A touring stage act needs a robot card dealer: the upper half of a man in a dinner jacket, behind a table on a wheeled cart. He shows a fan of symbol cards, draws one, lays it on the table and speaks through loudspeakers. Below the table is a cabinet, open to the audience and lined with old computer boards. It must look empty to its full depth, although the supply and sound gear travel on the cart. A presenter loads the cards and works from a shelf behind the figure.

The cart is used indoors and rolls through stage doors between shows. The stage supplies a safety mat or light curtain with two contacts. The figure must obey it, and it stops within 0.2 s for the distances of ISO 13855. If power fails, head and arms must not drop.

The maker is a small prop workshop. It builds a single cart, so no piece may need a mould or a die, and two people assemble it with hand tools.

| Target | Value |
|---|---|
| Yearly number | 1 |
| Length, height | at most 1,400 and 1,800 mm |
| Doorway to pass | 900 mm wide |
| Mass | at most 100 kg |
| Table above floor | 850 to 1,100 mm |
| Cards | five, 75 x 110 x 0.5 mm; one drawn, the others stay |
| Payload | 0.5 kg in each hand |
| Load on the deck | 1,000 N |
| Lean on the shelf's rear edge | 250 N |
| Show on its own supply | 2 h at 80 W, 24 V |
| Gap between closing hard parts at neck, shoulders and elbows | at least 25 mm |

## Design

### What the show asks of the figure

The hard case for an arm is 0.5 kg held straight out. The hard case for the hands is a fan that is first held up to the audience and then low over the table, while the other hand takes one card by its corner. Each hand must therefore be both placed and turned, which takes six axes an arm and a driven thumb. With two for the neck, that makes sixteen drives.

### Main choices

| Question | Chosen | Rejected, and why |
|---|---|---|
| Hide supply and amplifier in an "empty" cabinet | two mirrors in a V, at 45 degrees to the side walls | A flat false back must stand ahead of the figure's cable opening, so the chamber looks about 155 mm too short |
| Drive the arms | an actuator at each joint | Moving the elbow's 0.445 kg drive into the torso saves only 0.445 x 9.81 x 0.24 = 1.0 N m at the shoulder, and its belt must cross three axes |
| Hold the fan | a comb with a slot for each card | In a plain pinch, a drawn card drags the next with the same friction that holds it |
| Carry the shelf | tube uprights and struts | Cantilevered from the table, 250 N at its edge bends the 12 mm plywood about 20 mm |

### A cabinet that looks empty

The mirrors meet 415 mm behind the platform's front. The side walls stand 290 mm from the middle, so their images appear at 415 + 290 = 705 mm, 10 mm ahead of the real back panel's inner face. The audience sees boards where a rear wall should be. Behind the mirrors is a triangle about 280 mm deep and 560 mm wide. Over 557 mm of height it hides about 44 litres, reached through a rear door. A 45 mm strip covers the edge where the mirrors meet.

### Platform, deck and shelf

The platform is a plywood box, 860 mm wide, on four 100 mm castors rated 150 kg, the rear pair with locks. Its floor slopes down to the rear, which gives a deeper locker under the hatch; the slope is only 5 degrees, so that the rear legs keep 31 mm of wood for their screws. The hatch is the weak place for a load: 1,000 N in the middle of its 374 mm span, spread along its length, gives 1,000 x 374 / 4 / 7,270 mm³ = 13 MPa. Plywood bears 30 MPa or more.

### Torque at each axis

The ten large joints share one actuator, 9 N m rated and 27 peak, with a 40:1 gear. The wrists have small bus servos. These could not serve the shoulder, since they stall at 4.4 N m. Masses are estimates.

| Axis | Needed, N m | Rated, N m |
|---|---|---|
| Shoulder swing, lift | 0.5 kg at 0.59 m = 2.9, arm 2.5 kg at 0.23 m = 5.6; 8.5 at most | 9 |
| Elbow, arm twist | 0.5 kg at 0.35 m = 1.7, forearm and hand 1.6; 3.3 | 9 |
| Neck nod | under 0.8 kg at 0.1 m = 0.8 | 9 |
| Neck turn | friction and inertia only | 9 |
| Wrist bend, roll | 0.5 kg at 0.12 m = 0.6, hand 0.2; 0.8 at most | 0.88 |
| Thumb | 4.5 N at 64 mm or less = 0.29 | 0.3 |

Each large actuator has a 0.4 N m brake. Through the gear that holds 0.4 x 40 = 16 N m, nearly twice what an arm asks. Buttons in the shell's back release the brakes limb by limb.

At the turning joints a ball bearing in a housing ahead of the actuator shares the arm's tilting moment with the actuator's own bearing. Pilots and pins place the brackets on the large actuators. Where two features locate one piece, the second is a diamond-shaped pin, so a distance that is 0.1 mm off still fits.

### Room for fingers

With the elbow folded to 140 degrees, the forearm's servo stays 32 mm from the upper arm's plate, because that plate is cut away on the crook's side. The neck's shaft is 82 mm long, so the nodding chin stays 25 mm above the plate below it. Knitted sleeves on foam rings cover the joints.

### Hands and cards

Fixed fingers and one moving thumb are enough, because the presenter loads the fan. In the comb, 0.6 mm leaves part the cards, and a foam pad on the thumb presses them. The left hand draws the outer card 26 mm, which clears its slot, and lets it fall.

### Pieces, materials and processes

For a single cart the pieces are cut from stock or printed; only the controller is etched.

| Family | Material | Process and what it asks |
|---|---|---|
| Platform, cabinet, top, shelf, shell | plywood, 6 to 18 mm | routed; flat pieces, rounded inside corners |
| Shell's skin | bending plywood, 4 mm | laser cut, bent round the arch |
| Legs, battens, centre strip | pine | sawn |
| Edging, posts, tubes | aluminium 6063-T6 | sawn and drilled standard sections |
| Torso frame, head bracket | aluminium 5052-H32, 3 and 5 mm | laser cut; all but the flat bridge folded, with inside radii of 4 and 6.5 mm |
| Housings, hubs, wrist tubes | aluminium 6061-T6 | turned, then drilled |
| Cradles, arm bones | aluminium 7075-T6 | milled from solid |
| Mirrors, ornaments | acrylic | laser cut |
| Hands, thumbs, comb, cuffs, mask, hood | white resin | printed; hollow pieces must drain |
| Elbow guides | PETG | printed |
| Cloth rings, pads | foam | laser cut |
| Table mat, bow tie, pocket flash, neck facing | felt | laser cut |
| Shirt, hand shims | ABS sheet | laser cut; the shirt formed hot over the arch |
| Controller | FR4 | etched and assembled |

Actuators, servos, bearings, castors, batteries, amplifier, loudspeakers, fan, radio units, buttons and the knitted sleeves are bought.

### Leads that move with the limbs

One lead for each limb carries 24 V and a data pair from drive to drive. Each joint that a lead crosses has slack, and up to the wrist a tie or clip keeps its pull off the next plug. At the elbow the loop rolls in a printed trough. Where a lead passes a frame plate, an 18 mm hole lets the angled plug through, and a slit grommet follows.

Two 12.8 V 10 Ah lithium iron phosphate batteries in series feed a 40 A fuse, a master switch and the controller. Their protection circuits must pass the 37 A that the whole cart draws at its peak. Two relays in series cut all drives. The stop button, the radio stop and the stage's guard each have a contact in both channels.

### Assembly and service

1. Build the platform, then stand the cabinet walls on it.
2. Lower in the mirror unit, already carrying fuse box, amplifier and radio receiver. Add the back panel and the top.
3. Build the figure on the bench and bolt it to the table with four M6 bolts.
4. Slide the shell on from the front, then fit the right hand.
5. Fit batteries, door, shelf and cards.

The batteries come out through the door after one wing nut. The shell's back stands 100 mm off on its slack leads while a fuse is changed.

### Check against the brief

| Target | Verdict |
|---|---|
| One a year | met; no moulds or dies, and two people need only hand tools, as all is screwed, glued, tied or pressed in |
| Length, height | met: 1,260 and 1,595 mm |
| Doorway | met with the arms drawn in: they take 2 x (216 + 240 cos 63° + 60) = 770 mm, the platform 860, and castors swung right out 2 x (358 + 36 + 50) = 888. With elbows out, as he stands between cards, he is about 940 mm wide and will not pass |
| Mass | estimated 74 kg; to be weighed |
| Table height | met: 970 mm |
| Cards | to be tested, above all the release of the drawn card |
| Payload | not shown: at the pinch the shoulder has only 6% in hand and the wrist 9%, on estimated masses, so the arm must be weighed, and lightened if need be; at the fingertips the wrist falls short and needs a stronger servo. The thumb's grip, about 5 N at the rated torque, asks a friction of 4.9 / (2 x 4.7) = 0.52, which bare resin may not give, so the flat under it needs a rubber facing, to be tested |
| Deck load | met: about 65 kg on each rear castor when spread over the rear deck, and about 120 kg directly over one castor, against its 150. A 75 mm castor rated 100 kg would miss that |
| Shelf | met: about 410 N on one upright, which buckles near 8.9 kN, and 250 x 179 / 13,200 mm³ = 3 MPa in the plywood, against 30 |
| 2 h at 80 W | met by calculation, to be tested: 160 Wh of a nominal 2 x 12.8 x 10 = 256, of which these batteries give about 90%, or 230 Wh. Lead ones in the same case hold 216 Wh and give only about 70% at this current, or 151 Wh; 12 Ah lead ones are 98 mm deep, and the mirrors' brace leaves 82 |
| 25 mm gaps | met at elbow (32) within the controller's ranges; the chin (25) has nothing in hand for tolerances until a stop trims its nod; shoulder estimated at 25 where the arm passes the shell's edge, to be gauged. Missed if the controller fails, as no fixed stop keeps the ranges |
| Power failure | met for arms and head, 16 N m against 8.5; wrists and thumbs have only gear friction, to be tested, and need brakes if they sag |
| Guard | contacts provided; the 0.2 s stop is to be tested. A mat must reach 1,600 x 0.2 + 1,200 = 1,520 mm beyond the hands, so 1,550 is specified; a light curtain that resolves 40 mm needs at least 1,600 x 0.2 + 8 x (40 - 14) = 528, and gets 850 |

These weaknesses stay open:

- The driven joints have no end stops, so the controller alone keeps their ranges. The neck, shoulders and elbows need fixed stops that keep the 25 mm gaps, at the cost of a degree or two of nod. Drawing the card uses 63 of the shoulder lift's 65 degrees, so there the shell's arm holes must grow instead. Still to be worked out are places for the stops clear of the leads that wind round the same hubs, their strength against a drive's 27 N m, and the size of the holes.
- Nothing safety-rated limits the arms' force, so they move only with the guard connected. The shelf lies inside the guarded field, so the presenter can work there only with the drives cut, and cues the show by radio; the buyer must say whether the act allows this.
- The pinch of either hand cannot reach the front of the table's mat; the card is laid on its middle.
- A sideways push of about 74 x 9.81 x 0.322 / 1.247 = 187 N at shoulder height can tip the cart, so it is pushed low. The usual push of a fifth of its weight at the head takes 0.2 x 1.595 = 0.319 m from the middle to the wheels. Even swung inward they stand 358 - 36 = 322 mm out; a platform 760 mm wide would leave them only about 272. Those 3 mm are too few, as 0.5 kg in one outstretched hand moves the centre of mass 0.5 x 804 / 74 = 5 mm. The cart needs fold-out side feet for the show, and before release a test must show that it withstands this push.

To the buyer: the model that follows does not yet have the end stops, larger arm holes, side feet, stronger wrist servos and rubber facings asked for above. They hold up its release.

design.py (build123d, millimetres) builds the pieces and their assembly, and ends with product, the parts list, where each made piece names the folder of its shop programs. Its other words: bodies: what moves as one, the first standing still; joins: how the copies of a body hold; joints: a tree, each at 0 in the pose drawn; stops: copies that meet at the end of a range; rolls: how it runs on the floor; cables: drawn only; order: each copy with the way it comes from, and how far; show: about six seconds of the product at work; along: threaded on before the wire is fixed; slings: cloth or cord fast to two bodies; carries: the load of its use; yearly: how many are made in a year; spec: the ratings, loads, sizes and flows of such a product; drives: what moves each axis; tools: tool points with their payload. Part 1 of 5:

FILE: design.py
"""Card dealer torso robot on a cart: a half figure in a jacket shell, on a mirror cabinet and a wheeled platform."""

import math
from bisect import bisect
from collections import defaultdict
from functools import cache
from itertools import accumulate

from build123d import *

# x runs from the platform's front to its rear; the figure looks along -x, and its left is -y.

# Platform
PLY, THICK_PLY, THIN_PLY = 12, 18, 6
PLATFORM_L, PLATFORM_W, DECK_Z, BAND_H = 1120, 860, 395, 160
EDGING, EDGING_T = 20, 2
FLOOR_SLOPE = 5
FLOOR_T, FLOOR_LIP, FLOOR_GROOVE, FLOOR_L = 15, 8, 4, 1093
RIB_Y, RIB_WINDOWS, RIB_WINDOW = 196, (330, 570, 900), (170, 70)
HATCH_X, HATCH_W = (760, 1090), 392  # between the bright strips
END_SCREWS_Y, SIDE_SCREWS_X = (-400, -200, 0, 200, 400), (32, 208, 384, 560, 736, 912, 1088)
LEG, LEG_Y, FRONT_LEG_X, REAR_LEG_X = 110, 358, 102, 1000  # a wheel that has swung inward still stands a fifth of the cart's height from the middle
CASTOR_H, WHEEL_D, WHEEL_W, TRAIL = 125, 100, 32, 36
CASTOR_PLATE, CASTOR_HOLES = (105, 80, 3), (80, 60)  # standard castor top plate
FAN, FAN_T, FAN_HOLES, FAN_X, AIR_X = 120, 25, 105, 850, 570  # 120 mm fan, under the hatch
BATTERY, BATTERY_X, BATTERY_SEAT, BATTERY_GAP = (65, 151, 94), 672, 3, 16  # the common case of a 12 V 9 Ah lead battery
HOLD_DOWN, PAD_T, PAD_SQUEEZE = (30, 200), 3, 1

BOX_X0, BOX_X1, BOX_Y = EDGING_T, PLATFORM_L - EDGING_T, PLATFORM_W / 2 - EDGING_T
BAND_Z = DECK_Z - BAND_H
WELL_X0, WELL_X1, WELL_Y = BOX_X0 + PLY, BOX_X1 - PLY, BOX_Y - PLY

# Cabinet and top
CABINET_X0, CABINET_X1, CABINET_W = 70, 730, 610
POST, POST_T, RAIL, RAIL_X = 30, 3, 25, (105, 635)
TABLE_Z, TOP_X0, TOP_X1, TOP_W, TOP_EDGE, TOP_EDGE_T = 970, 30, 770, 690, 25, 3
CATCH_X, CATCH_L, CATCH_LEAF, CATCH_T = (170, 553), 76, 24, 1.5
DOOR_W, DOOR_Z, DOOR_GAP, HINGE_LEAF, KNUCKLE_D = 300, (435, 915), 2, 22, 5
CHARGER_AT, UNIT_OFFSET = (-205, 540), 100
MIRROR_APEX, MIRROR_START, MIRROR_L, MIRROR_T, BACKING_T, BRACE_W = 415, 12.5, 390, 3, 9, 30
STRIP_W, STRIP_T, STRIP_X = 45, 15, 408
DIAGONAL_W, DIAGONAL_T, DIAGONAL_SPAN = 8, 2, (45, 385)
ORNAMENT_T, ORNAMENTS_Z = 6, {"Heart": 853, "Red block": 659, "Green tag": 620, "Small heart": 575}
BODY_OPENING = (630, 140, 140)  # centre x, length, width
MAT_X, MAT_W, MAT_T = (175, 440), 424, 3
SPEAKER, SPEAKER_AT, GRILLE_T, GRILLE_RIM = (88, 90, 146), (134, 280), 8, 4
SHELF_X, SHELF_W, SHELF_BOLT = (690, 1257), 550, (748, 218)
TUBE_D, TUBE_WALL, TUBE_END = 20, 1.5, 10
CLEAT_L, CLEAT_PIN, CLEAT_Y, UPRIGHT_X, STRUT_FOOT_X = 40, 20, 256, 1078, 782
RECEIVER, RECEIVER_AT = (86, 80, 44), (1110, -213)
STATION, STATION_AT, BUTTON_PITCH = (140, 68, 52), (1110, 170), 44  # stop, reset and cue buttons, on the shelf's far side

TOP_Z = TABLE_Z - THICK_PLY
CABINET_H = TOP_Z - DECK_Z
PANEL_Y = CABINET_W / 2 - POST_T
WALL_Y = PANEL_Y - PLY
BACK_X = CABINET_X1 - POST_T

# Salvaged computer boards, as they hang on the side walls: x0, x1, z0, z1, mask, pale connectors, black slots and chips.
# A part is x, z, length, width, height, and then how many stand below each other and how far apart.
BOARD_T, BOARD_FOOT = 1.6, 5
RIGHT_WALL = {
    "Video card": (102, 352, 853, 923, "#1d3a2a", [(252, 893, 16, 34, 9), (338, 890, 8, 50, 9), (150, 913, 14, 9, 7)], [(150, 882, 30, 30, 3), (205, 885, 34, 34, 3), (295, 907, 30, 10, 4, 3, 17)]),
    "Pentium board": (102, 352, 631, 849, "#4a2c1c", [(242, 838, 122, 9, 12, 4, 13), (163, 808, 26, 70, 12), (130, 840, 36, 10, 12), (177, 763, 102, 10, 14, 3, 20), (310, 697, 68, 64, 7)], [(324, 790, 30, 30, 3), (255, 737, 26, 26, 3), (192, 701, 140, 9, 14, 4, 19), (128, 800, 22, 40, 5), (310, 750, 44, 12, 4)]),
    "486 board": (102, 352, 407, 627, "#1b2428", [(150, 611, 54, 12, 12), (182, 530, 100, 11, 14, 3, 22), (205, 547, 30, 12, 10), (225, 455, 26, 6, 6), (272, 530, 8, 16, 8)], [(235, 587, 100, 56, 8), (143, 575, 42, 42, 4), (305, 545, 26, 26, 3, 4, 34), (175, 437, 110, 9, 14, 2, 18), (255, 500, 20, 14, 4, 2, 22)]),
    "Network card": (356, 672, 831, 923, "#1c3c34", [(488, 853, 52, 9, 10, 2, 11)], [(405, 885, 36, 36, 3), (470, 897, 28, 28, 3), (560, 905, 46, 12, 4, 3, 22), (628, 880, 30, 30, 3)]),
    "386 board": (356, 672, 635, 827, "#2c4630", [(440, 737, 28, 16, 10), (605, 665, 104, 9, 10, 2, 16), (425, 647, 10, 10, 8), (470, 645, 36, 7, 8)], [(635, 780, 36, 36, 4), (575, 735, 24, 24, 3, 2, 34), (520, 800, 50, 12, 4, 3, 20), (400, 795, 30, 30, 3), (500, 700, 34, 34, 3), (395, 700, 40, 12, 4, 2, 20)]),
    "AT board": (356, 672, 407, 631, "#55521f", [(432, 615, 124, 11, 12, 6, 12), (425, 530, 16, 6, 16)], [(448, 541, 156, 9, 14, 7, 20), (570, 590, 30, 30, 3, 3, 66), (632, 585, 36, 36, 3), (632, 515, 30, 12, 4, 4, 22)]),
}
LEFT_WALL = {
    "Sound card": (102, 352, 853, 923, "#1d3a2a", [(130, 890, 12, 44, 10), (300, 910, 50, 9, 9)], [(200, 887, 36, 36, 3), (270, 887, 40, 11, 4, 2, 18)]),
    "Socket 7 board": (102, 352, 631, 849, "#2c4630", [(275, 833, 122, 9, 12, 4, 13), (185, 755, 102, 10, 14, 3, 20), (300, 715, 64, 64, 7)], [(150, 815, 36, 36, 3), (192, 690, 140, 9, 14, 3, 19)]),
    "Server board": (102, 352, 407, 627, "#3a3a1c", [(185, 605, 102, 10, 14, 4, 20), (310, 545, 50, 110, 12)], [(192, 505, 140, 9, 14, 4, 20), (305, 450, 36, 36, 3)]),
    "Disk card": (356, 672, 831, 923, "#2a5a34", [(470, 910, 40, 8, 9)], [(410, 880, 30, 30, 3), (480, 885, 40, 11, 4, 3, 18), (560, 903, 46, 11, 4, 4, 18), (630, 880, 28, 28, 3)]),
    "VESA board": (356, 672, 625, 827, "#7a5a22", [(598, 817, 124, 9, 10, 4, 11), (500, 700, 58, 58, 7)], [(598, 765, 126, 9, 12, 7, 20), (508, 805, 28, 28, 3, 2, 46), (460, 800, 24, 24, 3), (400, 775, 36, 36, 3, 2, 60), (490, 653, 60, 11, 4, 2, 16)]),
    "ATX board": (356, 672, 407, 621, "#24382a", [(492, 463, 56, 96, 12), (564, 463, 28, 96, 12)], [(645, 570, 32, 32, 3), (585, 565, 30, 30, 3), (520, 570, 34, 34, 3), (405, 585, 60, 9, 12, 6, 24), (625, 500, 34, 11, 4, 4, 22)]),
}

# Jacket shell
SHELL_X0, SHELL_X1, SHELL_W, SHELL_TOP, ARCH_R, SKIN_T, BATTEN = 465, 765, 390, 1375, 165, 4, 20
ARM_HOLE_R = 86
# An opening for the neck is how far round the arch it begins, its width and its corner radius. The plywood stays 25 from the head in every pose, and a soft facing narrows the gap
NECK_HOLE, FACING_HOLE, FACING_T, FACING_LAP = (54, 216, 60), (57, 180, 40), 3, 20
SHIRT_T, SHIRT_TIP, SHIRT_W, FELT_T = 1, 15, 128, 1
TIE, TIE_ANGLE, FLASH, FLASH_ANGLE, FLASH_Y = (100, 28), 49, (104, 84), 41, -122
SERVICE_AT, SWITCH_AT, PANEL_HOLE, VENT_Z = (-35, 1235), (40, 1235), 22.4, range(1025, 1125, 20)  # standard 22 mm controls, in the back
PORTS_Y, PORTS_Z, PORT_HOLE, PORT_DEPTH = 122, {"station": 1020, "guard": 1060}, 16.4, 14  # M12 panel sockets, in the back
RELEASES_Z, RELEASE_DEPTH = {"left arm": 1100, "neck": 1140, "right arm": 1180}, 26  # brake release buttons, above them
BACK_LOOP_Y, BACK_LOOP_W, SWITCH_LOOP = 15, 22, (630, 22, (1177, 1215))  # where the slack in the back's thin leads turns and how wide, and x, y and both z of the switch lead's turn

ARCH_X, ARCH_Z = SHELL_X0 + ARCH_R, SHELL_TOP - ARCH_R
SHELL_BACK_X = SHELL_X1 - THIN_PLY
CHEEK_Y = SHELL_W / 2 - PLY

# Figure: the axes, and their angles as it stands, counted from an arm held straight out with its palm to the crook and its thumb shut, and a head looking ahead
SHOULDER_X, SHOULDER_Y, SHOULDER_Z, UPPER_ARM, FOREARM = 675, 216, 1247, 240, 235
NECK_X, NOD_Z = 631, 1420
POSE = {
    "left": {"shoulder swing": 33, "shoulder lift": 23.5, "arm twist": 20, "elbow": 77, "wrist roll": 43, "wrist bend": -25, "thumb": 36},
    "right": {"shoulder swing": -50, "shoulder lift": 44, "arm twist": 61, "elbow": 120, "wrist roll": -146, "wrist bend": -44, "thumb": 2.5},
    "head": {"neck turn": 34, "neck nod": 0},
}
RANGE = {"shoulder swing": (-60, 120), "shoulder lift": (-46, 65), "arm twist": (-140, 60), "elbow": (0, 140), "wrist roll": (10, 170), "wrist bend": (-60, 60), "thumb": (0, 45), "neck turn": (-60, 60), "neck nod": (-25, 25)}

# Drives and the skeleton between them
DRIVE_D, DRIVE_L, OUTPUT_D, OUTPUT_PCD, FRONT_PCD, BACK_PCD, PILOT_D = 57, 66, 35, 27, 50, 38, 16  # 4340-size actuator with a brake, M3 holes
DRIVE_SOCKET, DRIVE_PLUG, PLUG_NOSE, PLUG_BOOT = (5.25, -29, -50), (9.5, 9, 9), (7, 6, 5), 2  # the mouth of one of its two sockets, and a plug's body
DRIVE_TORQUE, SERVO_TORQUE, THUMB_TORQUE = (9, 27), (0.88, 4.4), (0.3, 1.1)  # N m, rated and peak
DOWEL_D, DOWEL_DRILL, DOWEL_FIT, DOWEL_OUT = 3, 2.8, 0.02, 3  # ISO 2338; its holes are reamed that much under or over
DIAMOND_LAND, DIAMOND_W = 0.5, 2.2  # the pin that clocks a piece beside a pilot or a dowel has a relieved head; its shank is ground to m6, like a dowel's
HUB_BEARING, WRIST_BEARING = (35, 44, 5), (25, 37, 7)  # ball bearings 6707 and 6805
HOUSING_D, HOUSING_L, HOUSING_LIP, HUB_HOLE = 62, 15, 3, 41
HUB_D, HUB_L, HUB_BORE, HUB_GRIP, HUB_THREAD, COUNTERBORE_D, SPIGOT_L = 38, 59, 10, 20, 7, 6, 2.5
HUBS = {"Hub": (HUB_L, HUB_GRIP), "Neck hub": (82, 25), "Arm hub": (44, HUB_GRIP)}  # length, and what its screws pass through
BONE_T, FRAME_T, CRADLE_REACH, TWIST_AT, SHOULDER_BONE_W = 7, 5, 33, 99, 44
CRADLE_CLOCK, CROOK_Y = -15, 4  # a cradle turns its actuator's plugs away from the twist actuator; the upper arm bone ends there on the crook's side
GUIDE_R, GUIDE_T, GUIDE_TOP, GUIDE_SPAN, GUIDE_TIE, GUIDE_BAR = 34.5, 2, 8, (-46, 195), -30, 3  # the elbow lead's trough; span and tie in degrees round the actuator
SERVO, SERVO_NOSE, HORN_D, HORN_T, HORN_PCD = (46.5, 28.5, 34), 11.25, 20.5, 2, 16
SERVO_SIDE_HOLES, SERVO_END_HOLES = (24, 12), (16, 12)  # X430 servo case, M2.5 holes; M2 in its horn
HORN_BOSS_D, HORN_BOSS_H, HORN_THREAD, SERVO_THREAD, SHIM_T = 8, 2, 2.5, 3.5, 0.5
FENCE_X, FENCE_T, FENCE_H, FENCE_PLAY = (64, 90), 4, 6, 0.05
MICRO, MICRO_NOSE, LUG_L, LUG_T, LUG_DOWN = (31, 15, 24), 7.5, 7, 2, 4  # micro servo case and its lugs
MICRO_HORN_D, MICRO_HORN_Z, MICRO_PCD = 14, (0.5, 3.5), 9
MICRO_LEAD, SERVO_PLUG, SERVO_WINDOW = (10, -MICRO[1] / 2, -12), (11, 5), (-42, 36)  # where its lead leaves; that lead's plug; the end and width of the cuff's window for it
ROLL_AT, WRIST_BEARING_AT, SOCKET_AT, SOCKET_D, WRIST_BORE = 96, 143, 180, 33, 16
COUPLING_D, COUPLING_BORE, COUPLING_L, WRIST_SPIGOT_L, PIN_D, PIN_IN = 27, 21, 19, 13, 3, 7
PIN_L = {"Coupling pin": COUPLING_D - 1, "Socket pin": SOCKET_D - 1}
UPRIGHT_W, FLANGE_W, FLANGE_HOLE, FRAME_BOLTS, FRAME_R = 120, 48, 34, 60, 6.5
TRAY_X, TRAY_Z, TRAY_H, TRAY_T, TRAY_R, TRAY_FLANGE = 698, 1095, 130, 3, 4, 36
PCB, PCB_T, SPACER_L = (200, 120), 1.6, 6
PCB_HOLES = [(x, y) for x in (-95, 0, 95) for y in (-55, 55)]
PLUGS = {"supply": (-78, -48), "amplifier": (14, -53), "fan": (28, -53), "station": (52, -53), "remote": (78, -53), "left arm": (-76, 48), "neck": (-48, 48), "right arm": (-20, 48), "service": (78, 52), "guard": (78, -24), "release": (84, 21)}
HEAD_BRACKET_X, HEAD_SCREWS_Y, HEAD_SCREWS_Z, HOOD_RIB_T = 52, 18, (62, 98), 3
CLEAR = {2: 2.4, 2.5: 2.9, 3: 3.4, 4: 4.5, 5: 5.5, 6: 6.6}
TAP_DRILL = {3: 2.5, 4: 3.3, 5: 4.2, 6: 5}
LEAD_D, THIN_LEAD_D, THUMB_LEAD_D, TWIST_LOOP, TIE_AT, CLIP_H = 5, 3, 2, 220, 4, 3.2
P_CLIP_W, P_CLIP_T, P_CLIP_TAB, TWIST_TIE = 8, 1, 5, (64, 11)  # the tie on the twist actuator: how far along the arm, and degrees from its underside
LIFT_BOW = [(20, -11, 47), (30, -12, 43)]  # the slack in the lift's lead ahead of that tie, counted likewise, and how far out it lies
WASHER = {4: (4.3, 9, 0.8), 5: (5.3, 10, 1), 6: (6.4, 18, 1.6)}  # bore, outside, thickness
FIT, FLOAT, PRINT_GAP, WOOD_GAP = 0.04, 0.2, 0.5, 1

HUB_REACH, NECK_HUB_REACH = (CRADLE_REACH + BONE_T + HUBS[name][0] for name in ("Hub", "Neck hub"))
ELBOW_REACH = UPPER_ARM - TWIST_AT - HUBS["Arm hub"][0] - BONE_T
FRAME_Y = SHOULDER_Y - HUB_REACH + HOUSING_L - 1
BRIDGE_Z = NOD_Z - NECK_HUB_REACH + HOUSING_L - 1
SERVO_TAIL = SERVO[0] - SERVO_NOSE
HORN_Z = SERVO[2] / 2 + HORN_T

# Sleeves, as they lie when straight: x along the limb from the shoulder or the elbow, y toward the crook. A row is x, y0, y1, half width, fullness.
CLOTH_T, PUFF_FOLD, ELBOW_FOLD = 3, 76, 60  # a fold lies that far from its joint's axis
PUFF_ROWS = [(-58, -53, 53, 53, 2), (-46, -53, 53, 53, 2), (-38, -65, 62, 65, 2), (-22, -75, 72, 75, 2), (0, -78, 74, 78, 2), (30, -76, 62, 76, 2), (66, -67, 53, 67, 2), (104, -60, 60, 60, 2), (122, -60, 60, 60, 2), (139, -57.5, 57.5, 57.5, 2)]
SLEEVE_ROWS = [(-100, -53, 53, 53, 2), (-87, -53, 53, 53, 2), (-60, -58, 53, 56, 2.2), (-30, -58, 52, 56, 2.4), (0, -56, 52, 55, 2.5),
               (35, -57, 50, 54, 2.5), (70, -56, 47, 50, 2.4), (105, -50, 43, 46, 2.2), (137, -41, 41, 41, 2), (153, -41, 41, 41, 2), (174, -39, 39, 39, 2), (192, -35, 35, 35, 2)]
# A crease is x, how far it slants, the side it slants to, the side it lies on (degrees round the limb), its height.
PUFF_CREASES = [(26, 10, 300, 120, 3), (48, 12, 40, 100, 3.5), (70, 14, 70, 100, 3), (94, 9, 110, 270, 3), (78, 12, 250, 250, 3.5), (44, 14, 280, 230, 3), (124, 6, 200, 160, 2)]
SLEEVE_CREASES = [(-72, 10, 60, 220, 3), (-50, 14, 100, 160, 3), (-62, 12, 280, 110, 3), (-30, 10, 200, 270, 3), (34, 12, 160, 80, 3), (40, 12, 200, 290, 3),
                  (66, 14, 250, 190, 2.5), (96, 18, 290, 230, 3), (128, 16, 70, 250, 3), (150, 12, 260, 90, 3), (172, 6, 100, 300, 3), (110, 16, 120, 120, 3)]
# The glove's knitted cuff, inside, about the wrist's centre: x, half thickness, half width, fullness, and its share of the wrist's bend.
KNIT_T, GLOVE_CUFF_ROWS = 1, [(-46, 30.4, 30.4, 2, 0), (-37, 30.4, 30.4, 2, 0), (-20, 30.5, 30, 2, 0), (0, 31.5, 30, 2, 0.45), (12, 28, 30, 2.1, 0.85), (19, 23.5, 29.5, 2.3, 1), (23.5, 18.4, 29, 2.5, 1), (26, 17.6, 29.8, 2.5, 1)]
# Foam rings carry the cloth. Each is where it starts along the limb, and its radius
RING_T, HUB_RING_R = 10, 50
YOKE_RING, SHOULDER_RING, ARM_RING, WRIST_RING = (-57, HUB_RING_R), (108, 57), (-99, HUB_RING_R), (140, 38)
WALL, WRIST_R, BALL_GAP, CUFF_R, CUFF_L, POST_D, WELL_D, WELL_FLOOR = 2.4, 29, 1.2, 30.5, 55, 12, 6.4, 3

# Hands: x toward the fingertips, y out of the palm. A finger is its knuckle's x and z, its radius, its three bones and its spread.
PALM_ROWS = [(8, -13, 13, 22, 2.4), (28, -18, 18, 31, 2.5), (50, -17, 17, 39, 2.7), (72, -14, 13, 42, 3), (86, -12, 11, 41, 3), (94, -6, 6, 34, 3)]
PALM_HOLLOW = [(18, -9, 9, 12, 2.4), (32, -14, 14, 17, 2.5), (50, -13.5, 13.5, 33, 2.7), (70, -10.5, 9.5, 37, 3), (80, -6, 5, 33, 3)]
FINGERS = [(86, 29, 9, (40, 25, 16), 5), (90, 9, 9, (44, 28, 17), 0), (86, -11, 8.6, (41, 26, 16), -3), (78, -30, 8, (33, 20, 14), -7)]
CURLS = {"left": [(50, 45, 20), (70, 68, 25), (82, 68, 25), (86, 68, 25)], "right": [(4, 5, 4), (3, 4, 4), (4, 5, 4), (5, 7, 6)]}
# A thumb's path when it is shut, and the middle of the flat that it shuts on: the left one on the forefinger's side, the right one on the card comb at the roots of the fingers.
THUMBS = {"left": [(42, 22, -16), (57, 23, -33), (79, 29, -45), (107, 39, -51)], "right": [(42, 2, 36), (54, 18, 37), (76, 29, 33), (104, 27, 21)]}
PINCHES = {"left": (106, 39, -45), "right": (100, 21, 22)}
THUMB_R, THUMB_ROOT_R, THUMB_PAD_D, THUMB_FLAT_R, ANVIL = (12, 9.5), 13.5, 15, {"left": 20, "right": 36}, {"left": (7.5, 7.5, 11), "right": (9, 14, 15)}
THUMB_SERVOS, THUMB_SOLE_R, COVER_T, COVER_GAP, THUMB_LEAD_Z = {"left": (42, 12, -16), "right": (42, 2, 27)}, {"left": 45, "right": 36}, 2, 0.2, 6
CARD, CARD_T, CARD_PIVOT, CARD_ANGLES = (75, 110), 0.5, 10, (-70, -47, -24, -1, 22)
DEALING, CARD_DRAW = (-24, 63, -1, 78, -85, 11), 26  # the right arm's angles with the fan low over the mat, and how far a card is drawn
LEAF_T, COMB_BASE, COMB_W, COMB_TAIL, COMB_RAKE, COMB_PEG, THUMB_ON_COMB = 0.6, 2, 24, 15, 35, (6, 4, 3), 2  # the comb between the cards, and the angle at which the thumb is shut on it

# Head, about the nod axis. A mask row is z, depth, half width, fullness, and how far the throat flares behind the jaw.
MASK_ROWS = [(-50, 76, 27, 2.1, 28), (-36, 85, 40, 2.2, 17), (-15, 87, 53, 2.2, 8), (10, 90, 63, 2.2, 2), (40, 90, 71, 2.3, 0), (70, 88, 75, 2.4, 0), (100, 88, 74, 2.5, 0),
             (125, 83, 69, 2.4, 0), (145, 70, 59, 2.3, 0), (160, 52, 45, 2.2, 0), (170, 30, 27, 2, 0), (174.5, 9, 8, 2, 0)]
# A hood row is z, depth, half width at the mask, and how far it bulges beyond that.
HOOD_ROWS = [(-50, 76, 55, 9), (-30, 78, 58, 17), (0, 82, 62, 24), (30, 88, 69, 20), (55, 93, 73, 10), (75, 95, 75, 3), (100, 93, 74, 1), (125, 85, 69, 0), (145, 69, 59, 0), (160, 50, 45, 0), (170, 29, 27, 0), (174.5, 9, 8, 0)]
# The face's relief, alike on both sides: y, z, half width, reach upward, reach downward, height.
FACE = {"nose": (0, 50, 11, 30, 8, 24), "nostril": (14, 46, 7, 8, 5, 8), "bridge": (0, 92, 8, 16, 20, 5), "brow": (33, 110, 25, 12, 6, 5), "eye socket": (34, 92, 22, 12, 13, -10), "eyelid": (37, 92, 14, 6, 6, 7),
        "cheekbone": (48, 62, 18, 14, 22, 5), "fold": (28, 28, 6, 14, 14, -2.5), "upper lip": (0, 18, 22, 10, 5, 6), "mouth": (0, 11, 26, 3.5, 3.5, -2), "lower lip": (0, 3, 19, 5, 7, 6), "dimple": (0, -10, 20, 6, 6, -2), "chin": (0, -31, 21, 13, 13, 6)}
NECK_RING, COLLAR_ROWS = (-88, 34), [(-50, 1), (-60, 0.9), (-68, 0.6), (-73, 0.2), (-79, 0), (-88, 0)]  # a row is z, and its share of the way out to the head's rim
EYE_Y, EYE_Z, EYE_D = 37, 92, 6
MASK_SCREWS = [(0, 140), (-52, 46), (52, 46)]
HEADSET_Z, HEADSET_BACK, EAR_X, EAR_Y, MICROPHONE, MICROPHONE_D = 74, 100, 14, 83, (-78, -76, 62), 32


# ---------------------------------------------------------------- shapes that many pieces share

BOTTOM, TOP = (Align.CENTER, Align.CENTER, Align.MIN), (Align.CENTER, Align.CENTER, Align.MAX)
SIDES = {"left": -1, "right": 1}
ALONG_X = Rot(0, 90, 0)


def sin(degrees):
    return math.sin(math.radians(degrees))


def cos(degrees):
    return math.cos(math.radians(degrees))


def frame(origin, x, z):
    return Plane(origin, x_dir=x, z_dir=z).location


def facing(point, out):
    """The place of a screw whose head lies at the point and looks along out."""
    return Plane(point, z_dir=out).location


def pitch_circle(diameter, count, start=0, z=0):
    return [Pos(diameter / 2 * cos(start + 360 * k / count), diameter / 2 * sin(start + 360 * k / count), z) for k in range(count)]


def corners(a, b, z=0):
    return [Pos(i * a / 2, j * b / 2, z) for i in (-1, 1) for j in (-1, 1)]


def box(x0, x1, y0, y1, z0, z1):
    return Solid.make_box(abs(x1 - x0), abs(y1 - y0), abs(z1 - z0), Plane((min(x0, x1), min(y0, y1), min(z0, z1))))


def rod(d, z0, z1, x=0, y=0):
    return Solid.make_cylinder(d / 2, abs(z1 - z0), Plane((x, y, min(z0, z1))))


def ball(r):
    """A sphere whose poles and seam keep clear of the cuts through the hand."""
    return Solid.make_sphere(r, Plane((0, 0, 0), x_dir=(0, 1, 0), z_dir=(0, 0, 1)))


def outline(points):
    return Face(Wire.make_polygon([Vector(*p) for p in points]))


def turned(profile):
    """A solid of revolution about z, from its (radius, z) corners."""
    return Solid.revolve(outline([(r, 0, z) for r, z in profile]), 360, Axis.Z)


def drill(places, d, depth, start=0, head=0, within=Location()):
    """Drills under each place, from start to depth below it, ending in the drill's point; head countersinks. within: where the piece lies among the places."""
    mouth = [(head / 2, -start), (d / 2, -start - (head - d) / 2)] if head else [(d / 2, -start)]
    tool = turned([(0, -start), *mouth, (d / 2, -depth), (0, -depth - 0.3 * d)])
    with Locations(*[within.inverse() * p for p in places]):
        add(tool, mode=Mode.SUBTRACT)


def clearance(screws, within, through=None):
    """The holes that a row of screws passes through."""
    drill(screws.places, screws.d + 0.5, through or screws.grip + 1, head=2 * screws.d * screws.sunk, within=within)


def pilot(screws, within, share=0.7):
    """The pilot holes in which a row of screws cuts its thread. share: of the screw's diameter."""
    drill(screws.places, round(share * screws.d, 1), screws.length + 0.5, start=screws.grip - 0.5, within=within)


class Screws:
    """A row of like screws for wood: their size, the thickness that they hold down, and their places."""

    def __init__(self, d, length, grip, places, sunk=False):
        self.d, self.length, self.grip, self.places, self.sunk = d, length, grip, list(places), sunk
        self.name = f"{'Wood' if sunk else 'Pan'} screw {d}x{length}"

    def where(self, test):
        return Screws(self.d, self.length, self.grip, [p for p in self.places if test(p.position)], self.sunk)


def blend(rows, count):
    """Rows at even steps, on curves that pass through the given ones and never overshoot them."""
    steps = [math.hypot(b[0] - a[0], max(abs(b[1] - a[1]), abs(b[2] - a[2]))) for a, b in zip(rows, rows[1:])]
    rates = [[(v - u) / h for u, v in zip(a, b)] for a, b, h in zip(rows, rows[1:], steps)]
    slopes = [rates[0], *([2 * p * q / (p + q) if p * q > 0 else 0 for p, q in zip(a, b)] for a, b in zip(rates, rates[1:])), rates[-1]]
    run, out = [0, *accumulate(steps)], []
    for i in range(count):
        s = i * run[-1] / (count - 1)
        k = min(bisect(run, s) - 1, len(steps) - 1)
        t, h = (s - run[k]) / steps[k], steps[k]
        out.append([(1 + 2 * t) * (1 - t) ** 2 * a + t * (1 - t) ** 2 * h * p + t * t * (3 - 2 * t) * b + t * t * (t - 1) * h * q for a, b, p, q in zip(rows[k], rows[k + 1], slopes[k], slopes[k + 1])])
    return out


def oval(a, b, fullness, angle):
    """The point of a full ellipse with half axes a and b, at that angle round it."""
    r = (abs(cos(angle)) ** fullness + abs(sin(angle)) ** fullness) ** (-1 / fullness)
    return a * r * cos(angle), b * r * sin(angle)


def arch(points):
    """A spline through the points, closed by a straight line."""
    return Wire([Edge.make_spline([Vector(*p) for p in points], parameters=list(range(len(points)))), Edge.make_line(points[-1], points[0])])


def on_bent_limb(x, y, share, bend):
    """Where a point of a straight sleeve lies, at x beyond a joint that is bent toward +y: cloth gathers in the crook, and wraps round the back."""
    along = x - share * (-y * math.tan(math.radians(bend / 2)) if y > 0 else -y * math.radians(bend / 2))
    return Vector(along, y) if along >= 0 else Vector(-y * math.sin(along / -y), y * math.cos(along / y))


def cloth_half(rows, creases, bend, fold, end, seat, wall):
    """A sleeve from its fold to one end; it is straight from the seat on. With wall: the room in it, which runs past that end."""
    rows = [(end * x, *rest) for x, *rest in rows if end * x >= 0][::end]
    length, squeeze, sections = rows[-1][0], max(0, 1 - fold * cos(bend / 2) / rows[0][2]), []
    for x, y0, y1, w, n in blend(rows, round(length / 7) + 4):
        share, fade = max(0, 1 - x / seat) ** 1.2, min(1, x / 20, (length - x) / 10) * (not wall)
        back, crook = (on_bent_limb(x * (1 + 0.005 * bool(wall)), y, share, bend) for y in (y0 + wall, y1 * (1 - squeeze * share) - wall))
        middle, across, points = (back + crook) / 2, (crook - back) / 2, []
        for angle in range(0, 361, 15):
            rise = sum(h * fade * math.exp(-((end * x - at - slant * cos(angle - to)) / 7) ** 2) * max(0, 0.4 + 0.6 * cos(angle - on)) for at, slant, to, on, h in creases)
            u, z = oval(1 + rise / across.length, w - wall + rise, n, angle)
            points.append(Vector(end * (middle + across * u).X, (middle + across * u).Y, z))
        sections.append(Wire([Edge.make_spline(half, parameters=list(range(13))) for half in (points[:13], points[12:])]))
    return Solid(Shell(Solid.make_loft(sections).faces())).moved(Rot(0, 0, bend * (end > 0)))


def limb(path, r0, r1):
    """A finger: round sections along a spline, tapering to a domed tip."""
    line = Edge.make_spline([Vector(*p) for p in path])
    end, way = line @ 1, line % 1
    rings = [(line @ (k / 9), line % (k / 9), r0 + (r1 - r0) * k / 9) for k in range(10)] + [(end + way * r1 * sin(a), way, r1 * cos(a)) for a in (30, 55, 75)]
    planes, across = [], Vector(0, -1, 0.3)
    for at, along, _ in rings:
        across = (across - along * across.dot(along)).normalized()
        planes.append(Plane(at, x_dir=across, z_dir=along))
    return Solid.make_loft([Wire.make_circle(r, plane) for plane, (_, _, r) in zip(planes, rings)])


# ---------------------------------------------------------------- where the pieces of the cart and their screws lie

def corner_frame(origin, y, z):
    """The place of an angle bar whose corner passes through the origin and whose legs lie along y and z."""
    return frame(origin, Vector(y).cross(Vector(z)), z)


def pan(places, grip):
    return Screws(3.5, 9.5 if grip < 3 else 13, grip, places)


def clip_screw(at, d=LEAD_D):
    """The place of the screw of a P-clip for a lead of that diameter."""
    return at * Pos(0, d / 2 + P_CLIP_TAB, 2 * P_CLIP_T)


UP, DOWN = (0, 0, 1), (0, 0, -1)
BOTH = (-1, 1)
ENDS = ((0, -1), (PLATFORM_L, 1))
MID_X, OUT_Y, EDGE_Z = PLATFORM_L / 2, PLATFORM_W / 2, DECK_Z + EDGING_T
SLOPE = Pos(BOX_X0, 0, BAND_Z) * Rot(0, FLOOR_SLOPE, 0)


def under_wall(x, above=0):
    """The height of the platform's sloping lower edge, or of a plane that far above it."""
    return BAND_Z - (x - BOX_X0) * math.tan(math.radians(FLOOR_SLOPE)) + above / cos(FLOOR_SLOPE)


def on_floor(x, y, lift=0):
    return Pos(x, y, under_wall(x, FLOOR_LIP + FLOOR_T + lift)) * Rot(0, FLOOR_SLOPE, 0)


SIDE_EDGING = [corner_frame((MID_X, s * OUT_Y, EDGE_Z), (0, -s, 0), DOWN) for s in BOTH]
END_EDGING = [corner_frame((x, 0, EDGE_Z), (-s, 0, 0), DOWN) for x, s in ENDS]
CORNER_EDGING = [corner_frame((x, s * OUT_Y, (EDGE_Z + BAND_Z) / 2), (-e, 0, 0), (0, -s, 0)) for x, e in ENDS for s in BOTH]
SIDE_STRIPS = [frame((MID_X, s * (OUT_Y - EDGING_T / 2), BAND_Z + EDGING / 2), (1, 0, 0), (0, s, 0)) for s in BOTH]
END_STRIPS = [frame((x - s * EDGING_T / 2, 0, BAND_Z + EDGING / 2), (0, 1, 0), (s, 0, 0)) for x, s in ENDS]
HATCH_STRIP_L = HATCH_X[1] - HATCH_X[0] - 30
HATCH_STRIPS = [Pos(HATCH_X[0] + HATCH_STRIP_L / 2 + 15, s * (HATCH_W + EDGING) / 2, DECK_Z + EDGING_T / 2) for s in BOTH]
EDGING_ROWS = (EDGE_Z - EDGING / 2 - 1, BAND_Z + EDGING / 2)
SIDE_EDGING_SCREWS = pan([facing((x, s * OUT_Y, z), (0, s, 0)) for s in BOTH for z in EDGING_ROWS for x in SIDE_SCREWS_X], EDGING_T)
END_EDGING_SCREWS = pan([facing((x, y, z), (s, 0, 0)) for x, s in ENDS for z in EDGING_ROWS for y in END_SCREWS_Y], EDGING_T)
CORNER_SCREWS = pan([facing((x, s * (BOX_Y - PLY / 2 - 1), (EDGE_Z + BAND_Z) / 2), (e, 0, 0)) for x, e in ENDS for s in BOTH], EDGING_T)
HATCH_STRIP_SCREWS = pan([p * Pos(x, 0, EDGING_T / 2) for p in HATCH_STRIPS for x in (-125, 0, 125)], EDGING_T)
CARCASS_SCREWS = Screws(4, 35, PLY, [facing((x, s * BOX_Y, z), (0, s, 0)) for s in BOTH for x, zs in ((BOX_X0 + PLY / 2, (285, 355)), (BOX_X1 - PLY / 2, (185, 285, 355))) for z in zs], sunk=True)
DECK_SCREWS = Screws(4, 35, PLY, [Pos(x, s * RIB_Y, DECK_Z) for s in BOTH for x in (130, 450, 690)], sunk=True)

LEG_PLACES = {x: [Pos(x, s * LEG_Y, CASTOR_H) for s in BOTH] for x in (FRONT_LEG_X, REAR_LEG_X)}
CASTORS = {f"{end} {side}": Pos(x, s * LEG_Y, CASTOR_H) for end, x in (("front", FRONT_LEG_X), ("rear", REAR_LEG_X)) for side, s in SIDES.items()}
LEG_SCREWS = Screws(5, 40, FLOOR_T, [on_floor(x, s * LEG_Y + y) for x in LEG_PLACES for s in BOTH for y in (-30, 30)], sunk=True)
CASTOR_SCREWS = Screws(6.3, 25, CASTOR_PLATE[2], [c * p * Rot(180, 0, 0) for c in CASTORS.values() for p in corners(*CASTOR_HOLES, -CASTOR_PLATE[2])])
FAN_AT = on_floor(FAN_X, 0)
FAN_SCREWS = Screws(3.5, 38, FAN_T, [FAN_AT * p for p in corners(FAN_HOLES, FAN_HOLES, FAN_T)])
BATTERIES = [Pos(BATTERY_X, s * (BATTERY[1] + BATTERY_GAP) / 2, DECK_Z - BATTERY_SEAT) * Rot(0, 0, 90 - 90 * s) for s in BOTH]
HOLD_DOWN_AT = Pos(BATTERY_X, 0, DECK_Z - BATTERY_SEAT + BATTERY[2] + PAD_T - PAD_SQUEEZE)

CABINET_MID_Z = (DECK_Z + TOP_Z) / 2
POST_SCREWS_Z = [CABINET_MID_Z + z for z in (-205, 0, 205)]
FRONT_POSTS, REAR_POSTS = ([corner_frame((x, s * CABINET_W / 2, CABINET_MID_Z), (-e, 0, 0), (0, -s, 0)) for s in BOTH] for x, e in ((CABINET_X0, -1), (CABINET_X1, 1)))
SILL = corner_frame((CABINET_X0, 0, DECK_Z), (1, 0, 0), UP)
RAILS = [corner_frame((sum(RAIL_X) / 2, s * WALL_Y, TOP_Z), (0, -s, 0), DOWN) for s in BOTH]
CATCHES = [frame((x, s * PANEL_Y, DECK_Z), (s, 0, 0), UP) for s in BOTH for x in CATCH_X]
CATCH_HOLES = [(x, CATCH_LEAF - 8) for x in (-25, 25)]
POST_SCREWS = pan([facing((x, s * CABINET_W / 2, z), (0, s, 0)) for s in BOTH for x in (CABINET_X0 + 18, CABINET_X1 - 18) for z in POST_SCREWS_Z], POST_T)
BACK_SCREWS = pan([facing((CABINET_X1, s * (CABINET_W / 2 - 24), z), (1, 0, 0)) for s in BOTH for z in POST_SCREWS_Z], POST_T)
SILL_SCREWS = pan([Pos(CABINET_X0 + 18, y, DECK_Z + POST_T) for y in (-230, 0, 230)], POST_T)
RAIL_SCREWS = pan([facing((sum(RAIL_X) / 2 + x, s * (WALL_Y - POST_T), TOP_Z - 15), (0, -s, 0)) for s in BOTH for x in (-210, 0, 210)], POST_T)
CATCH_DECK_SCREWS = pan([c * Pos(x, y, CATCH_T) for c in CATCHES for x, y in CATCH_HOLES], CATCH_T)
CATCH_PANEL_SCREWS = pan([c * facing((x, CATCH_T, z), (0, 1, 0)) for c in CATCHES for x, z in CATCH_HOLES], CATCH_T)
TOP_BOLTS = [Pos(sum(RAIL_X) / 2 + x, s * (WALL_Y - 14), TABLE_Z) for s in BOTH for x in (-240, 240)]

BOARDS = {name: (side, *row) for side, wall in ((1, RIGHT_WALL), (-1, LEFT_WALL)) for name, row in wall.items()}
BOARD_PLACES = {name: frame(((x0 + x1) / 2, side * WALL_Y, (z0 + z1) / 2), (side, 0, 0), (0, -side, 0)) for name, (side, x0, x1, z0, z1, *_) in BOARDS.items()}
BOARD_HOLES = {name: corners(x1 - x0 - 12, z1 - z0 - 12, BOARD_FOOT + BOARD_T)[::1 if z1 - z0 > 100 else 3] for name, (_, x0, x1, z0, z1, *_) in BOARDS.items()}
BOARD_SCREWS = Screws(2.9, 13, BOARD_FOOT + BOARD_T, [BOARD_PLACES[name] * p for name in BOARDS for p in BOARD_HOLES[name]])

MIRRORS = [frame((MIRROR_APEX, 0, CABINET_MID_Z), (1, s, 0), (-1, s, 0)) * Pos(MIRROR_START + MIRROR_L / 2, 0, 0) for s in BOTH]
BRACES = [Pos(MIRROR_APEX + (MIRROR_T + BACKING_T) * math.sqrt(2), 0, z) for z in (DECK_Z, TOP_Z - THICK_PLY)]
BRACE_REACH = 260
BRACE_HOLES = [(150 + BRACE_W / math.sqrt(2), s * 150) for s in BOTH]
BACKING_SCREWS = Screws(4, 30, BACKING_T, [m * Pos(x, s * (CABINET_H - THICK_PLY) / 2, -MIRROR_T) for m in MIRRORS for s in BOTH for x in (-120, 120)], sunk=True)
BRACE_SCREWS = Screws(4, 28, THICK_PLY, [BRACES[0] * Pos(x, y, THICK_PLY) for x, y in BRACE_HOLES], sunk=True)
TOP_BRACE_SCREWS = Screws(4, 30, THICK_PLY, [BRACES[1] * Pos(x - 50, y - math.copysign(50, y), 2 * THICK_PLY) for x, y in BRACE_HOLES], sunk=True)
STRIP_SCREW = Screws(4, 45, THICK_PLY, [Pos(STRIP_X + STRIP_T / 2, 0, TABLE_Z)], sunk=True)
FUSE_AT, AMPLIFIER_AT = (m * Pos(0, -UNIT_OFFSET, -MIRROR_T - BACKING_T) * Rot(0, 180, 0) for m in MIRRORS)
REMOTE_AT = FUSE_AT * Pos(0, 2 * UNIT_OFFSET, 0) * Rot(0, 0, 180)
UNIT_FLANGE_T = 2
UNIT_HOLES = [Pos(0, y, UNIT_FLANGE_T) for y in (-42, 42)]
UNIT_SCREWS = pan([at * p for at in (FUSE_AT, AMPLIFIER_AT, REMOTE_AT) for p in UNIT_HOLES], UNIT_FLANGE_T)
BACKING_CLIPS = [Pos(-80, y, -MIRROR_T - BACKING_T) * Rot(180, 0, 0) * Rot(0, 0, 90) for y in (-200, 0, 200)]  # for the battery leads
MIRROR_CLIPS = {side: sorted((m * p for p in BACKING_CLIPS), key=lambda at: at.position.Z)[1:] for side, m in zip(SIDES, MIRRORS)}
TOP_CLIP, SHELF_CLIPS = Pos(BODY_OPENING[0] + BODY_OPENING[1] / 2 + 8, -62, TABLE_Z), [Pos(x, y, TABLE_Z + PLY) for x, y in ((975, STATION_AT[1]), (865, PORTS_Y))]
DIAGONALS = [frame((MIRROR_APEX, 0, DECK_Z + THIN_PLY + DIAGONAL_T / 2), (-1, s, 0), UP) * Pos(sum(DIAGONAL_SPAN) / 2, 0, 0) for s in BOTH]

DOOR_HINGE = Pos(BACK_X + KNUCKLE_D / 2, (DOOR_W + DOOR_GAP) / 2, sum(DOOR_Z) / 2)
HINGE_L = DOOR_Z[1] - DOOR_Z[0]
HINGE_SCREWS = {s: pan([DOOR_HINGE * facing((CATCH_T - KNUCKLE_D / 2, s * (HINGE_LEAF - 8), z), (1, 0, 0)) for z in (-210, -70, 70, 210)], CATCH_T) for s in BOTH}
MAGNET_AT = frame((BACK_X - PLY, -DOOR_W / 2, sum(DOOR_Z) / 2), (0, 1, 0), (-1, 0, 0))
MAGNET_SCREWS = pan([MAGNET_AT * Pos(-18, y, 3) for y in (-16, 16)], 3)
STRIKE_SCREW = pan([MAGNET_AT * Pos(34, 0, CATCH_T)], CATCH_T)

TOP_MID_X, TOP_EDGE_Z = (TOP_X0 + TOP_X1) / 2, TABLE_Z - TOP_EDGE / 2
TOP_SIDE_EDGING = [frame((TOP_MID_X, s * (TOP_W - TOP_EDGE_T) / 2, TOP_EDGE_Z), (-s, 0, 0), (0, s, 0)) for s in BOTH]
TOP_END_EDGING = [frame((x - s * TOP_EDGE_T / 2, 0, TOP_EDGE_Z), (0, s, 0), (s, 0, 0)) for x, s in ((TOP_X0, -1), (TOP_X1, 1))]
TOP_EDGING_SCREWS = pan([at * Pos(x, 2.5, TOP_EDGE_T / 2) for row, xs in ((TOP_SIDE_EDGING, range(-340, 341, 170)), (TOP_END_EDGING, range(-320, 321, 160))) for at in row for x in xs], TOP_EDGE_T)
SPEAKERS = [Pos(SPEAKER_AT[0], s * SPEAKER_AT[1], TABLE_Z) for s in BOTH]
SPEAKER_HOLES = [(x, y) for x in (-24, 24) for y in (-32, 32)]
SPEAKER_BOLTS = [at * Pos(x, y, -THICK_PLY) * Rot(180, 0, 0) for at, s in zip(SPEAKERS, BOTH) for x, y in SPEAKER_HOLES if y * s < 0]
SPEAKER_LEAD_Y = CABINET_W / 2 + 10

TUBE_TOP_Z = TABLE_Z - CLEAT_PIN
CLEAT_SPOTS = [(UPRIGHT_X, DECK_Z, 1), (STRUT_FOOT_X, DECK_Z, 1), (UPRIGHT_X, TABLE_Z, -1)]
CLEATS = [corner_frame((x, s * CLEAT_Y, z), (0, -s, 0), (0, 0, up)) for s in BOTH for x, z, up in CLEAT_SPOTS]
CLEAT_SCREWS = pan([c * Pos(x, 18, POST_T) for c in CLEATS for x in (-13, 13)], POST_T)
UPRIGHT_Y, STRUT_Y = CLEAT_Y - POST_T - TUBE_D / 2, CLEAT_Y + TUBE_D / 2
UPRIGHT_SPAN = TUBE_TOP_Z - DECK_Z - CLEAT_PIN
STRUT_SPAN = math.hypot(UPRIGHT_SPAN, UPRIGHT_X - STRUT_FOOT_X)
SHELF_BOLTS = [Pos(SHELF_BOLT[0], s * SHELF_BOLT[1], TOP_Z) * Rot(180, 0, 0) for s in BOTH]
RECEIVER_PLACE = Pos(*RECEIVER_AT, TABLE_Z + PLY)
RECEIVER_HOLES = [(20, -25), (20, 25)]
STATION_PLACE = Pos(*STATION_AT, TABLE_Z + PLY)
STATION_HOLES = [(-25, -20), (55, 20)]
BOX_BOLTS = [at * Pos(x, y, -PLY) * Rot(180, 0, 0) for at, holes in ((RECEIVER_PLACE, RECEIVER_HOLES), (STATION_PLACE, STATION_HOLES)) for x, y in holes]
FRAME_FOOT = [Pos(SHOULDER_X + x * FRAME_BOLTS / 2, s * (FRAME_Y + FRAME_T - FLANGE_HOLE), TABLE_Z + FRAME_T) for s in BOTH for x in BOTH]

SIDE_BATTEN_X = (SHELL_X0 + SKIN_T + BATTEN, SHELL_BACK_X)
SIDE_BATTENS = [frame((sum(SIDE_BATTEN_X) / 2, s * (CHEEK_Y - BATTEN / 2), TABLE_Z + BATTEN / 2), (s, 0, 0), UP) for s in BOTH]
CROSS_BATTENS = [frame((SHELL_X0 + SKIN_T + BATTEN / 2, 0, z), (0, 1, 0), UP) for z in (TABLE_Z + BATTEN / 2, ARCH_Z - BATTEN / 2)]
BATTEN_SCREWS = Screws(4, 28, BATTEN, [b * facing((x, -BATTEN / 2, 0), (0, -1, 0)) for b in SIDE_BATTENS for x in (-100, 100)], sunk=True)
SHELL_SCREWS = Screws(4, 35, THICK_PLY, [b * facing((x, 0, -BATTEN / 2 - THICK_PLY), DOWN) for b in SIDE_BATTENS for x in (-70, 70)], sunk=True)
SHELL_BACK_SCREWS = Screws(3.5, 19, THIN_PLY, [facing((SHELL_X1, s * (CHEEK_Y + PLY / 2), z), (1, 0, 0)) for s in BOTH for z in (TABLE_Z + 55, SHOULDER_Z - ARM_HOLE_R - 25, SHELL_TOP - 14)])
SHELL_CORNERS = [frame((SHELL_BACK_X - 14, s * SHELL_W / 2, SHELL_TOP - 24), (1, 0, 0), (0, s, 0)) for s in BOTH]
SHELL_CORNER_SCREWS = pan([c * Pos(-6, 0, 3) for c in SHELL_CORNERS], 3)


def at_y(s):
    return lambda p: p.Y * s > 0


# ---------------------------------------------------------------- platform

def angle_bar(length, leg, wall, mitred=False):
    """An angle along x, with its corner on the axis and its legs along y and z."""
    with BuildPart() as part:
        with BuildSketch(Plane.YZ):
            Polygon((0, 0), (leg, 0), (leg, wall), (wall, wall), (wall, leg), (0, leg), align=None)
        extrude(amount=length / 2, both=True)
        if mitred:
            with BuildSketch():
                Polygon((-length / 2 - 1, -1), (length / 2 + 1, -1), (length / 2 - leg - 1, leg + 1), (leg + 1 - length / 2, leg + 1), align=None)
            extrude(amount=leg, mode=Mode.INTERSECT)
    return part.part


def bar(blank, at, *rows):
    """A length of stock with the clearance holes of the screws that hold it at that place. Its sawn ends are deburred."""
    with BuildPart() as part:
        add(blank)
        room = blank.bounding_box()
        for row in rows:
            clearance(row.where(lambda p: all(lo - 0.1 <= v <= hi + 0.1 for lo, v, hi in zip(room.min, (at.inverse() * Pos(p)).position, room.max))), at)
    return part.part


def flat(length, width, thickness):
    return box(-length / 2, length / 2, -width / 2, width / 2, -thickness / 2, thickness / 2)

def platform_side(s):
    """Below the edged band the side deepens toward the rear, for the leg well. The floor lies in its groove."""
    with BuildPart() as part:
        with BuildSketch(Plane.XZ.offset(-s * (BOX_Y - PLY / 2))):
            Polygon((BOX_X0, BAND_Z), (BOX_X1, under_wall(BOX_X1)), (BOX_X1, DECK_Z), (BOX_X0, DECK_Z), align=None)
        extrude(amount=PLY / 2, both=True)
        add(box(-20, PLATFORM_L + 20, s * (WELL_Y - 1), s * (WELL_Y + FLOOR_GROOVE), FLOOR_LIP, FLOOR_LIP + FLOOR_T + 0.1).moved(SLOPE), mode=Mode.SUBTRACT)
        clearance(CARCASS_SCREWS.where(at_y(s)), Location())
        for row in (SIDE_EDGING_SCREWS, CORNER_SCREWS):
            pilot(row.where(at_y(s)), Location())
    return part.part


def make_left_side():
    return platform_side(-1)


def make_right_side():
    return platform_side(1)


def platform_end(x0):
    near = lambda p: abs(p.X - x0) < 50
    with BuildPart() as part:
        add(box(x0, x0 + PLY, -WELL_Y, WELL_Y, round(under_wall(x0)), DECK_Z))
        pilot(CARCASS_SCREWS.where(near), Location())
        pilot(END_EDGING_SCREWS.where(near), Location())
    return part.part


def make_front_wall():
    return platform_end(BOX_X0)


def make_rear_wall():
    return platform_end(WELL_X1)


FLOOR_AT = SLOPE * Pos(PLY + FLOOR_L / 2, 0, FLOOR_LIP)


def make_floor():
    """The slots under the fan are its inlet and its guard."""
    with BuildPart() as part:
        Box(FLOOR_L, 2 * (WELL_Y + FLOOR_GROOVE), FLOOR_T, align=BOTTOM)
        with BuildSketch(Plane.XY.shift_origin(((FLOOR_AT.inverse() * FAN_AT).position.X, 0, 0))):
            for y, length in ((-36, 80), (-18, 104), (0, 110), (18, 104), (36, 80)):
                with Locations((0, y)):
                    SlotOverall(length, 10)
        extrude(amount=FLOOR_T, mode=Mode.SUBTRACT)
        clearance(LEG_SCREWS, FLOOR_AT)
        pilot(FAN_SCREWS, FLOOR_AT)
    return part.part


def make_rib():
    top = DECK_Z - PLY
    with BuildPart() as part:
        with BuildSketch(Plane.XZ):
            Polygon(*[(x, under_wall(x, FLOOR_LIP + FLOOR_T)) for x in (WELL_X0, WELL_X1)], (WELL_X1, top), (WELL_X0, top), align=None)
            for x in RIB_WINDOWS:
                bottom = under_wall(x - RIB_WINDOW[0] / 2, FLOOR_LIP + FLOOR_T)
                with Locations((x, round((top + bottom) / 2))):
                    RectangleRounded(RIB_WINDOW[0], round(top - bottom) - RIB_WINDOW[1], 20, mode=Mode.SUBTRACT)
        extrude(amount=THICK_PLY / 2, both=True)
        pilot(DECK_SCREWS.where(at_y(1)), Pos(0, RIB_Y, 0))
    return part.part


def leg(x):
    at, near = LEG_PLACES[x][1], lambda p: abs(p.X - x) < LEG and p.Y > 0
    with BuildPart() as part:
        with BuildSketch(Plane.XZ):
            Polygon((-LEG / 2, 0), (LEG / 2, 0), *[(e * LEG / 2, under_wall(x + e * LEG / 2, FLOOR_LIP) - CASTOR_H) for e in (1, -1)], align=None)
        extrude(amount=LEG / 2, both=True)
        pilot(LEG_SCREWS.where(near), at)
        pilot(CASTOR_SCREWS.where(near), at)
    return part.part


def make_front_leg():
    return leg(FRONT_LEG_X)


def make_rear_leg():
    return leg(REAR_LEG_X)


def make_deck():
    with BuildPart() as part:
        with BuildSketch(Plane.XY.offset(DECK_Z - PLY)):
            with Locations((MID_X, 0)):
                Rectangle(WELL_X1 - WELL_X0, 2 * WELL_Y)
            with Locations((sum(HATCH_X) / 2, 0)):
                RectangleRounded(HATCH_X[1] - HATCH_X[0], HATCH_W, 10, mode=Mode.SUBTRACT)
            with Locations((AIR_X, 0)):
                Circle(50, mode=Mode.SUBTRACT)
        extrude(amount=PLY)
        with BuildSketch(Plane.XY.offset(DECK_Z)):
            with Locations(*[(BATTERY_X, at.position.Y) for at in BATTERIES]):
                RectangleRounded(BATTERY[0] + 2 * WOOD_GAP, BATTERY[1] + 2 * WOOD_GAP, 4)
        extrude(amount=-BATTERY_SEAT, mode=Mode.SUBTRACT)
        clearance(DECK_SCREWS, Location())
        drill([Pos(BATTERY_X, 0, DECK_Z)], CLEAR[6], PLY + 1)
        for row in (HATCH_STRIP_SCREWS, SILL_SCREWS, CATCH_DECK_SCREWS, BRACE_SCREWS, CLEAT_SCREWS.where(lambda p: p.Z < TOP_Z)):
            pilot(row, Location())
    return part.part


def make_hatch():
    with BuildPart() as part:
        with BuildSketch():
            RectangleRounded(HATCH_X[1] - HATCH_X[0] - 2 * WOOD_GAP, HATCH_W - 2 * WOOD_GAP, 10)
            with Locations((-120, 0)):
                Circle(12.5, mode=Mode.SUBTRACT)
        extrude(amount=PLY)
    return part.part


def make_side_edging():
    return bar(angle_bar(PLATFORM_L, EDGING, EDGING_T, mitred=True), SIDE_EDGING[0], SIDE_EDGING_SCREWS)


def make_end_edging():
    return bar(angle_bar(PLATFORM_W, EDGING, EDGING_T, mitred=True), END_EDGING[0], END_EDGING_SCREWS)


def make_corner_edging():
    return bar(angle_bar(EDGE_Z - BAND_Z - 2 * EDGING, EDGING, EDGING_T), CORNER_EDGING[0], CORNER_SCREWS)


def make_side_strip():
    return bar(flat(PLATFORM_L, EDGING, EDGING_T), SIDE_STRIPS[0], SIDE_EDGING_SCREWS)


def make_end_strip():
    return bar(flat(2 * BOX_Y, EDGING, EDGING_T), END_STRIPS[0], END_EDGING_SCREWS)


def make_hatch_strip():
    return bar(flat(HATCH_STRIP_L, EDGING, EDGING_T), HATCH_STRIPS[0], HATCH_STRIP_SCREWS)


def bent(path, thickness, radius):
    """The section of a bent sheet whose middle runs through the corners of the path."""
    with BuildSketch() as section:
        with BuildLine():
            FilletPolyline(*path, radius=radius + thickness / 2)
        trace(line_width=thickness)
    return section.sketch


def hold_down(z0, z1):
    with BuildPart() as part:
        with BuildSketch(Plane.XY.offset(z0)):
            RectangleRounded(*HOLD_DOWN, 4)
            Circle(CLEAR[6] / 2, mode=Mode.SUBTRACT)
        extrude(amount=z1 - z0)
    return part.part


def make_battery_bar():
    """A wing nut draws it down on both batteries; they come out through the door without a tool."""
    return hold_down(0, THICK_PLY)


def make_battery_pad():
    return hold_down(-PAD_T, 0)


# ---------------------------------------------------------------- cabinet, mirrors and top

def make_front_post():
    return bar(angle_bar(CABINET_H, POST, POST_T), FRONT_POSTS[0], POST_SCREWS)


def make_rear_post():
    return bar(angle_bar(CABINET_H, POST, POST_T), REAR_POSTS[0], POST_SCREWS, BACK_SCREWS)


def make_sill():
    return bar(angle_bar(CABINET_W - 2 * POST, POST, POST_T), SILL, SILL_SCREWS)


def make_rail():
    with BuildPart() as part:
        add(bar(angle_bar(RAIL_X[1] - RAIL_X[0], RAIL, POST_T), RAILS[0], RAIL_SCREWS))
        drill(TOP_BOLTS[:2], CLEAR[6], THICK_PLY + POST_T + 1, within=RAILS[0])
    return part.part


def side_panel(s):
    with BuildPart() as part:
        add(box(CABINET_X0 + POST_T, BACK_X, s * WALL_Y, s * PANEL_Y, DECK_Z, TOP_Z))
        for row in (POST_SCREWS, CATCH_PANEL_SCREWS, RAIL_SCREWS, BOARD_SCREWS):
            pilot(row.where(at_y(s)), Location())
    return part.part


def make_left_panel():
    return side_panel(-1)


def make_right_panel():
    return side_panel(1)


LEAD_HOLE_Y, LEAD_Z = 120, TOP_Z - 14


def make_back_panel():
    with BuildPart() as part:
        with BuildSketch(Plane.YZ.offset(BACK_X - PLY)):
            with Locations((0, CABINET_MID_Z)):
                Rectangle(2 * WALL_Y, CABINET_H)
            with Locations((0, sum(DOOR_Z) / 2)):
                RectangleRounded(DOOR_W + 2 * DOOR_GAP, HINGE_L + 2 * DOOR_GAP, 4, mode=Mode.SUBTRACT)
            with Locations(*[(s * LEAD_HOLE_Y, LEAD_Z) for s in BOTH]):
                Circle(5, mode=Mode.SUBTRACT)
            with Locations(CHARGER_AT):
                Circle(PANEL_HOLE / 2, mode=Mode.SUBTRACT)
        extrude(amount=PLY)
        for row in (BACK_SCREWS, HINGE_SCREWS[1], MAGNET_SCREWS):
            pilot(row, Location())
    return part.part


def make_door():
    with BuildPart() as part:
        with BuildSketch(Plane.YZ.offset(BACK_X - PLY)):
            with Locations((0, sum(DOOR_Z) / 2)):
                RectangleRounded(DOOR_W, HINGE_L, 3)
            with Locations((35 - DOOR_W / 2, sum(DOOR_Z) / 2 + 80)):
                Circle(11, mode=Mode.SUBTRACT)
        extrude(amount=PLY)
        pilot(HINGE_SCREWS[-1], Location())
        pilot(STRIKE_SCREW, Location())
    return part.part
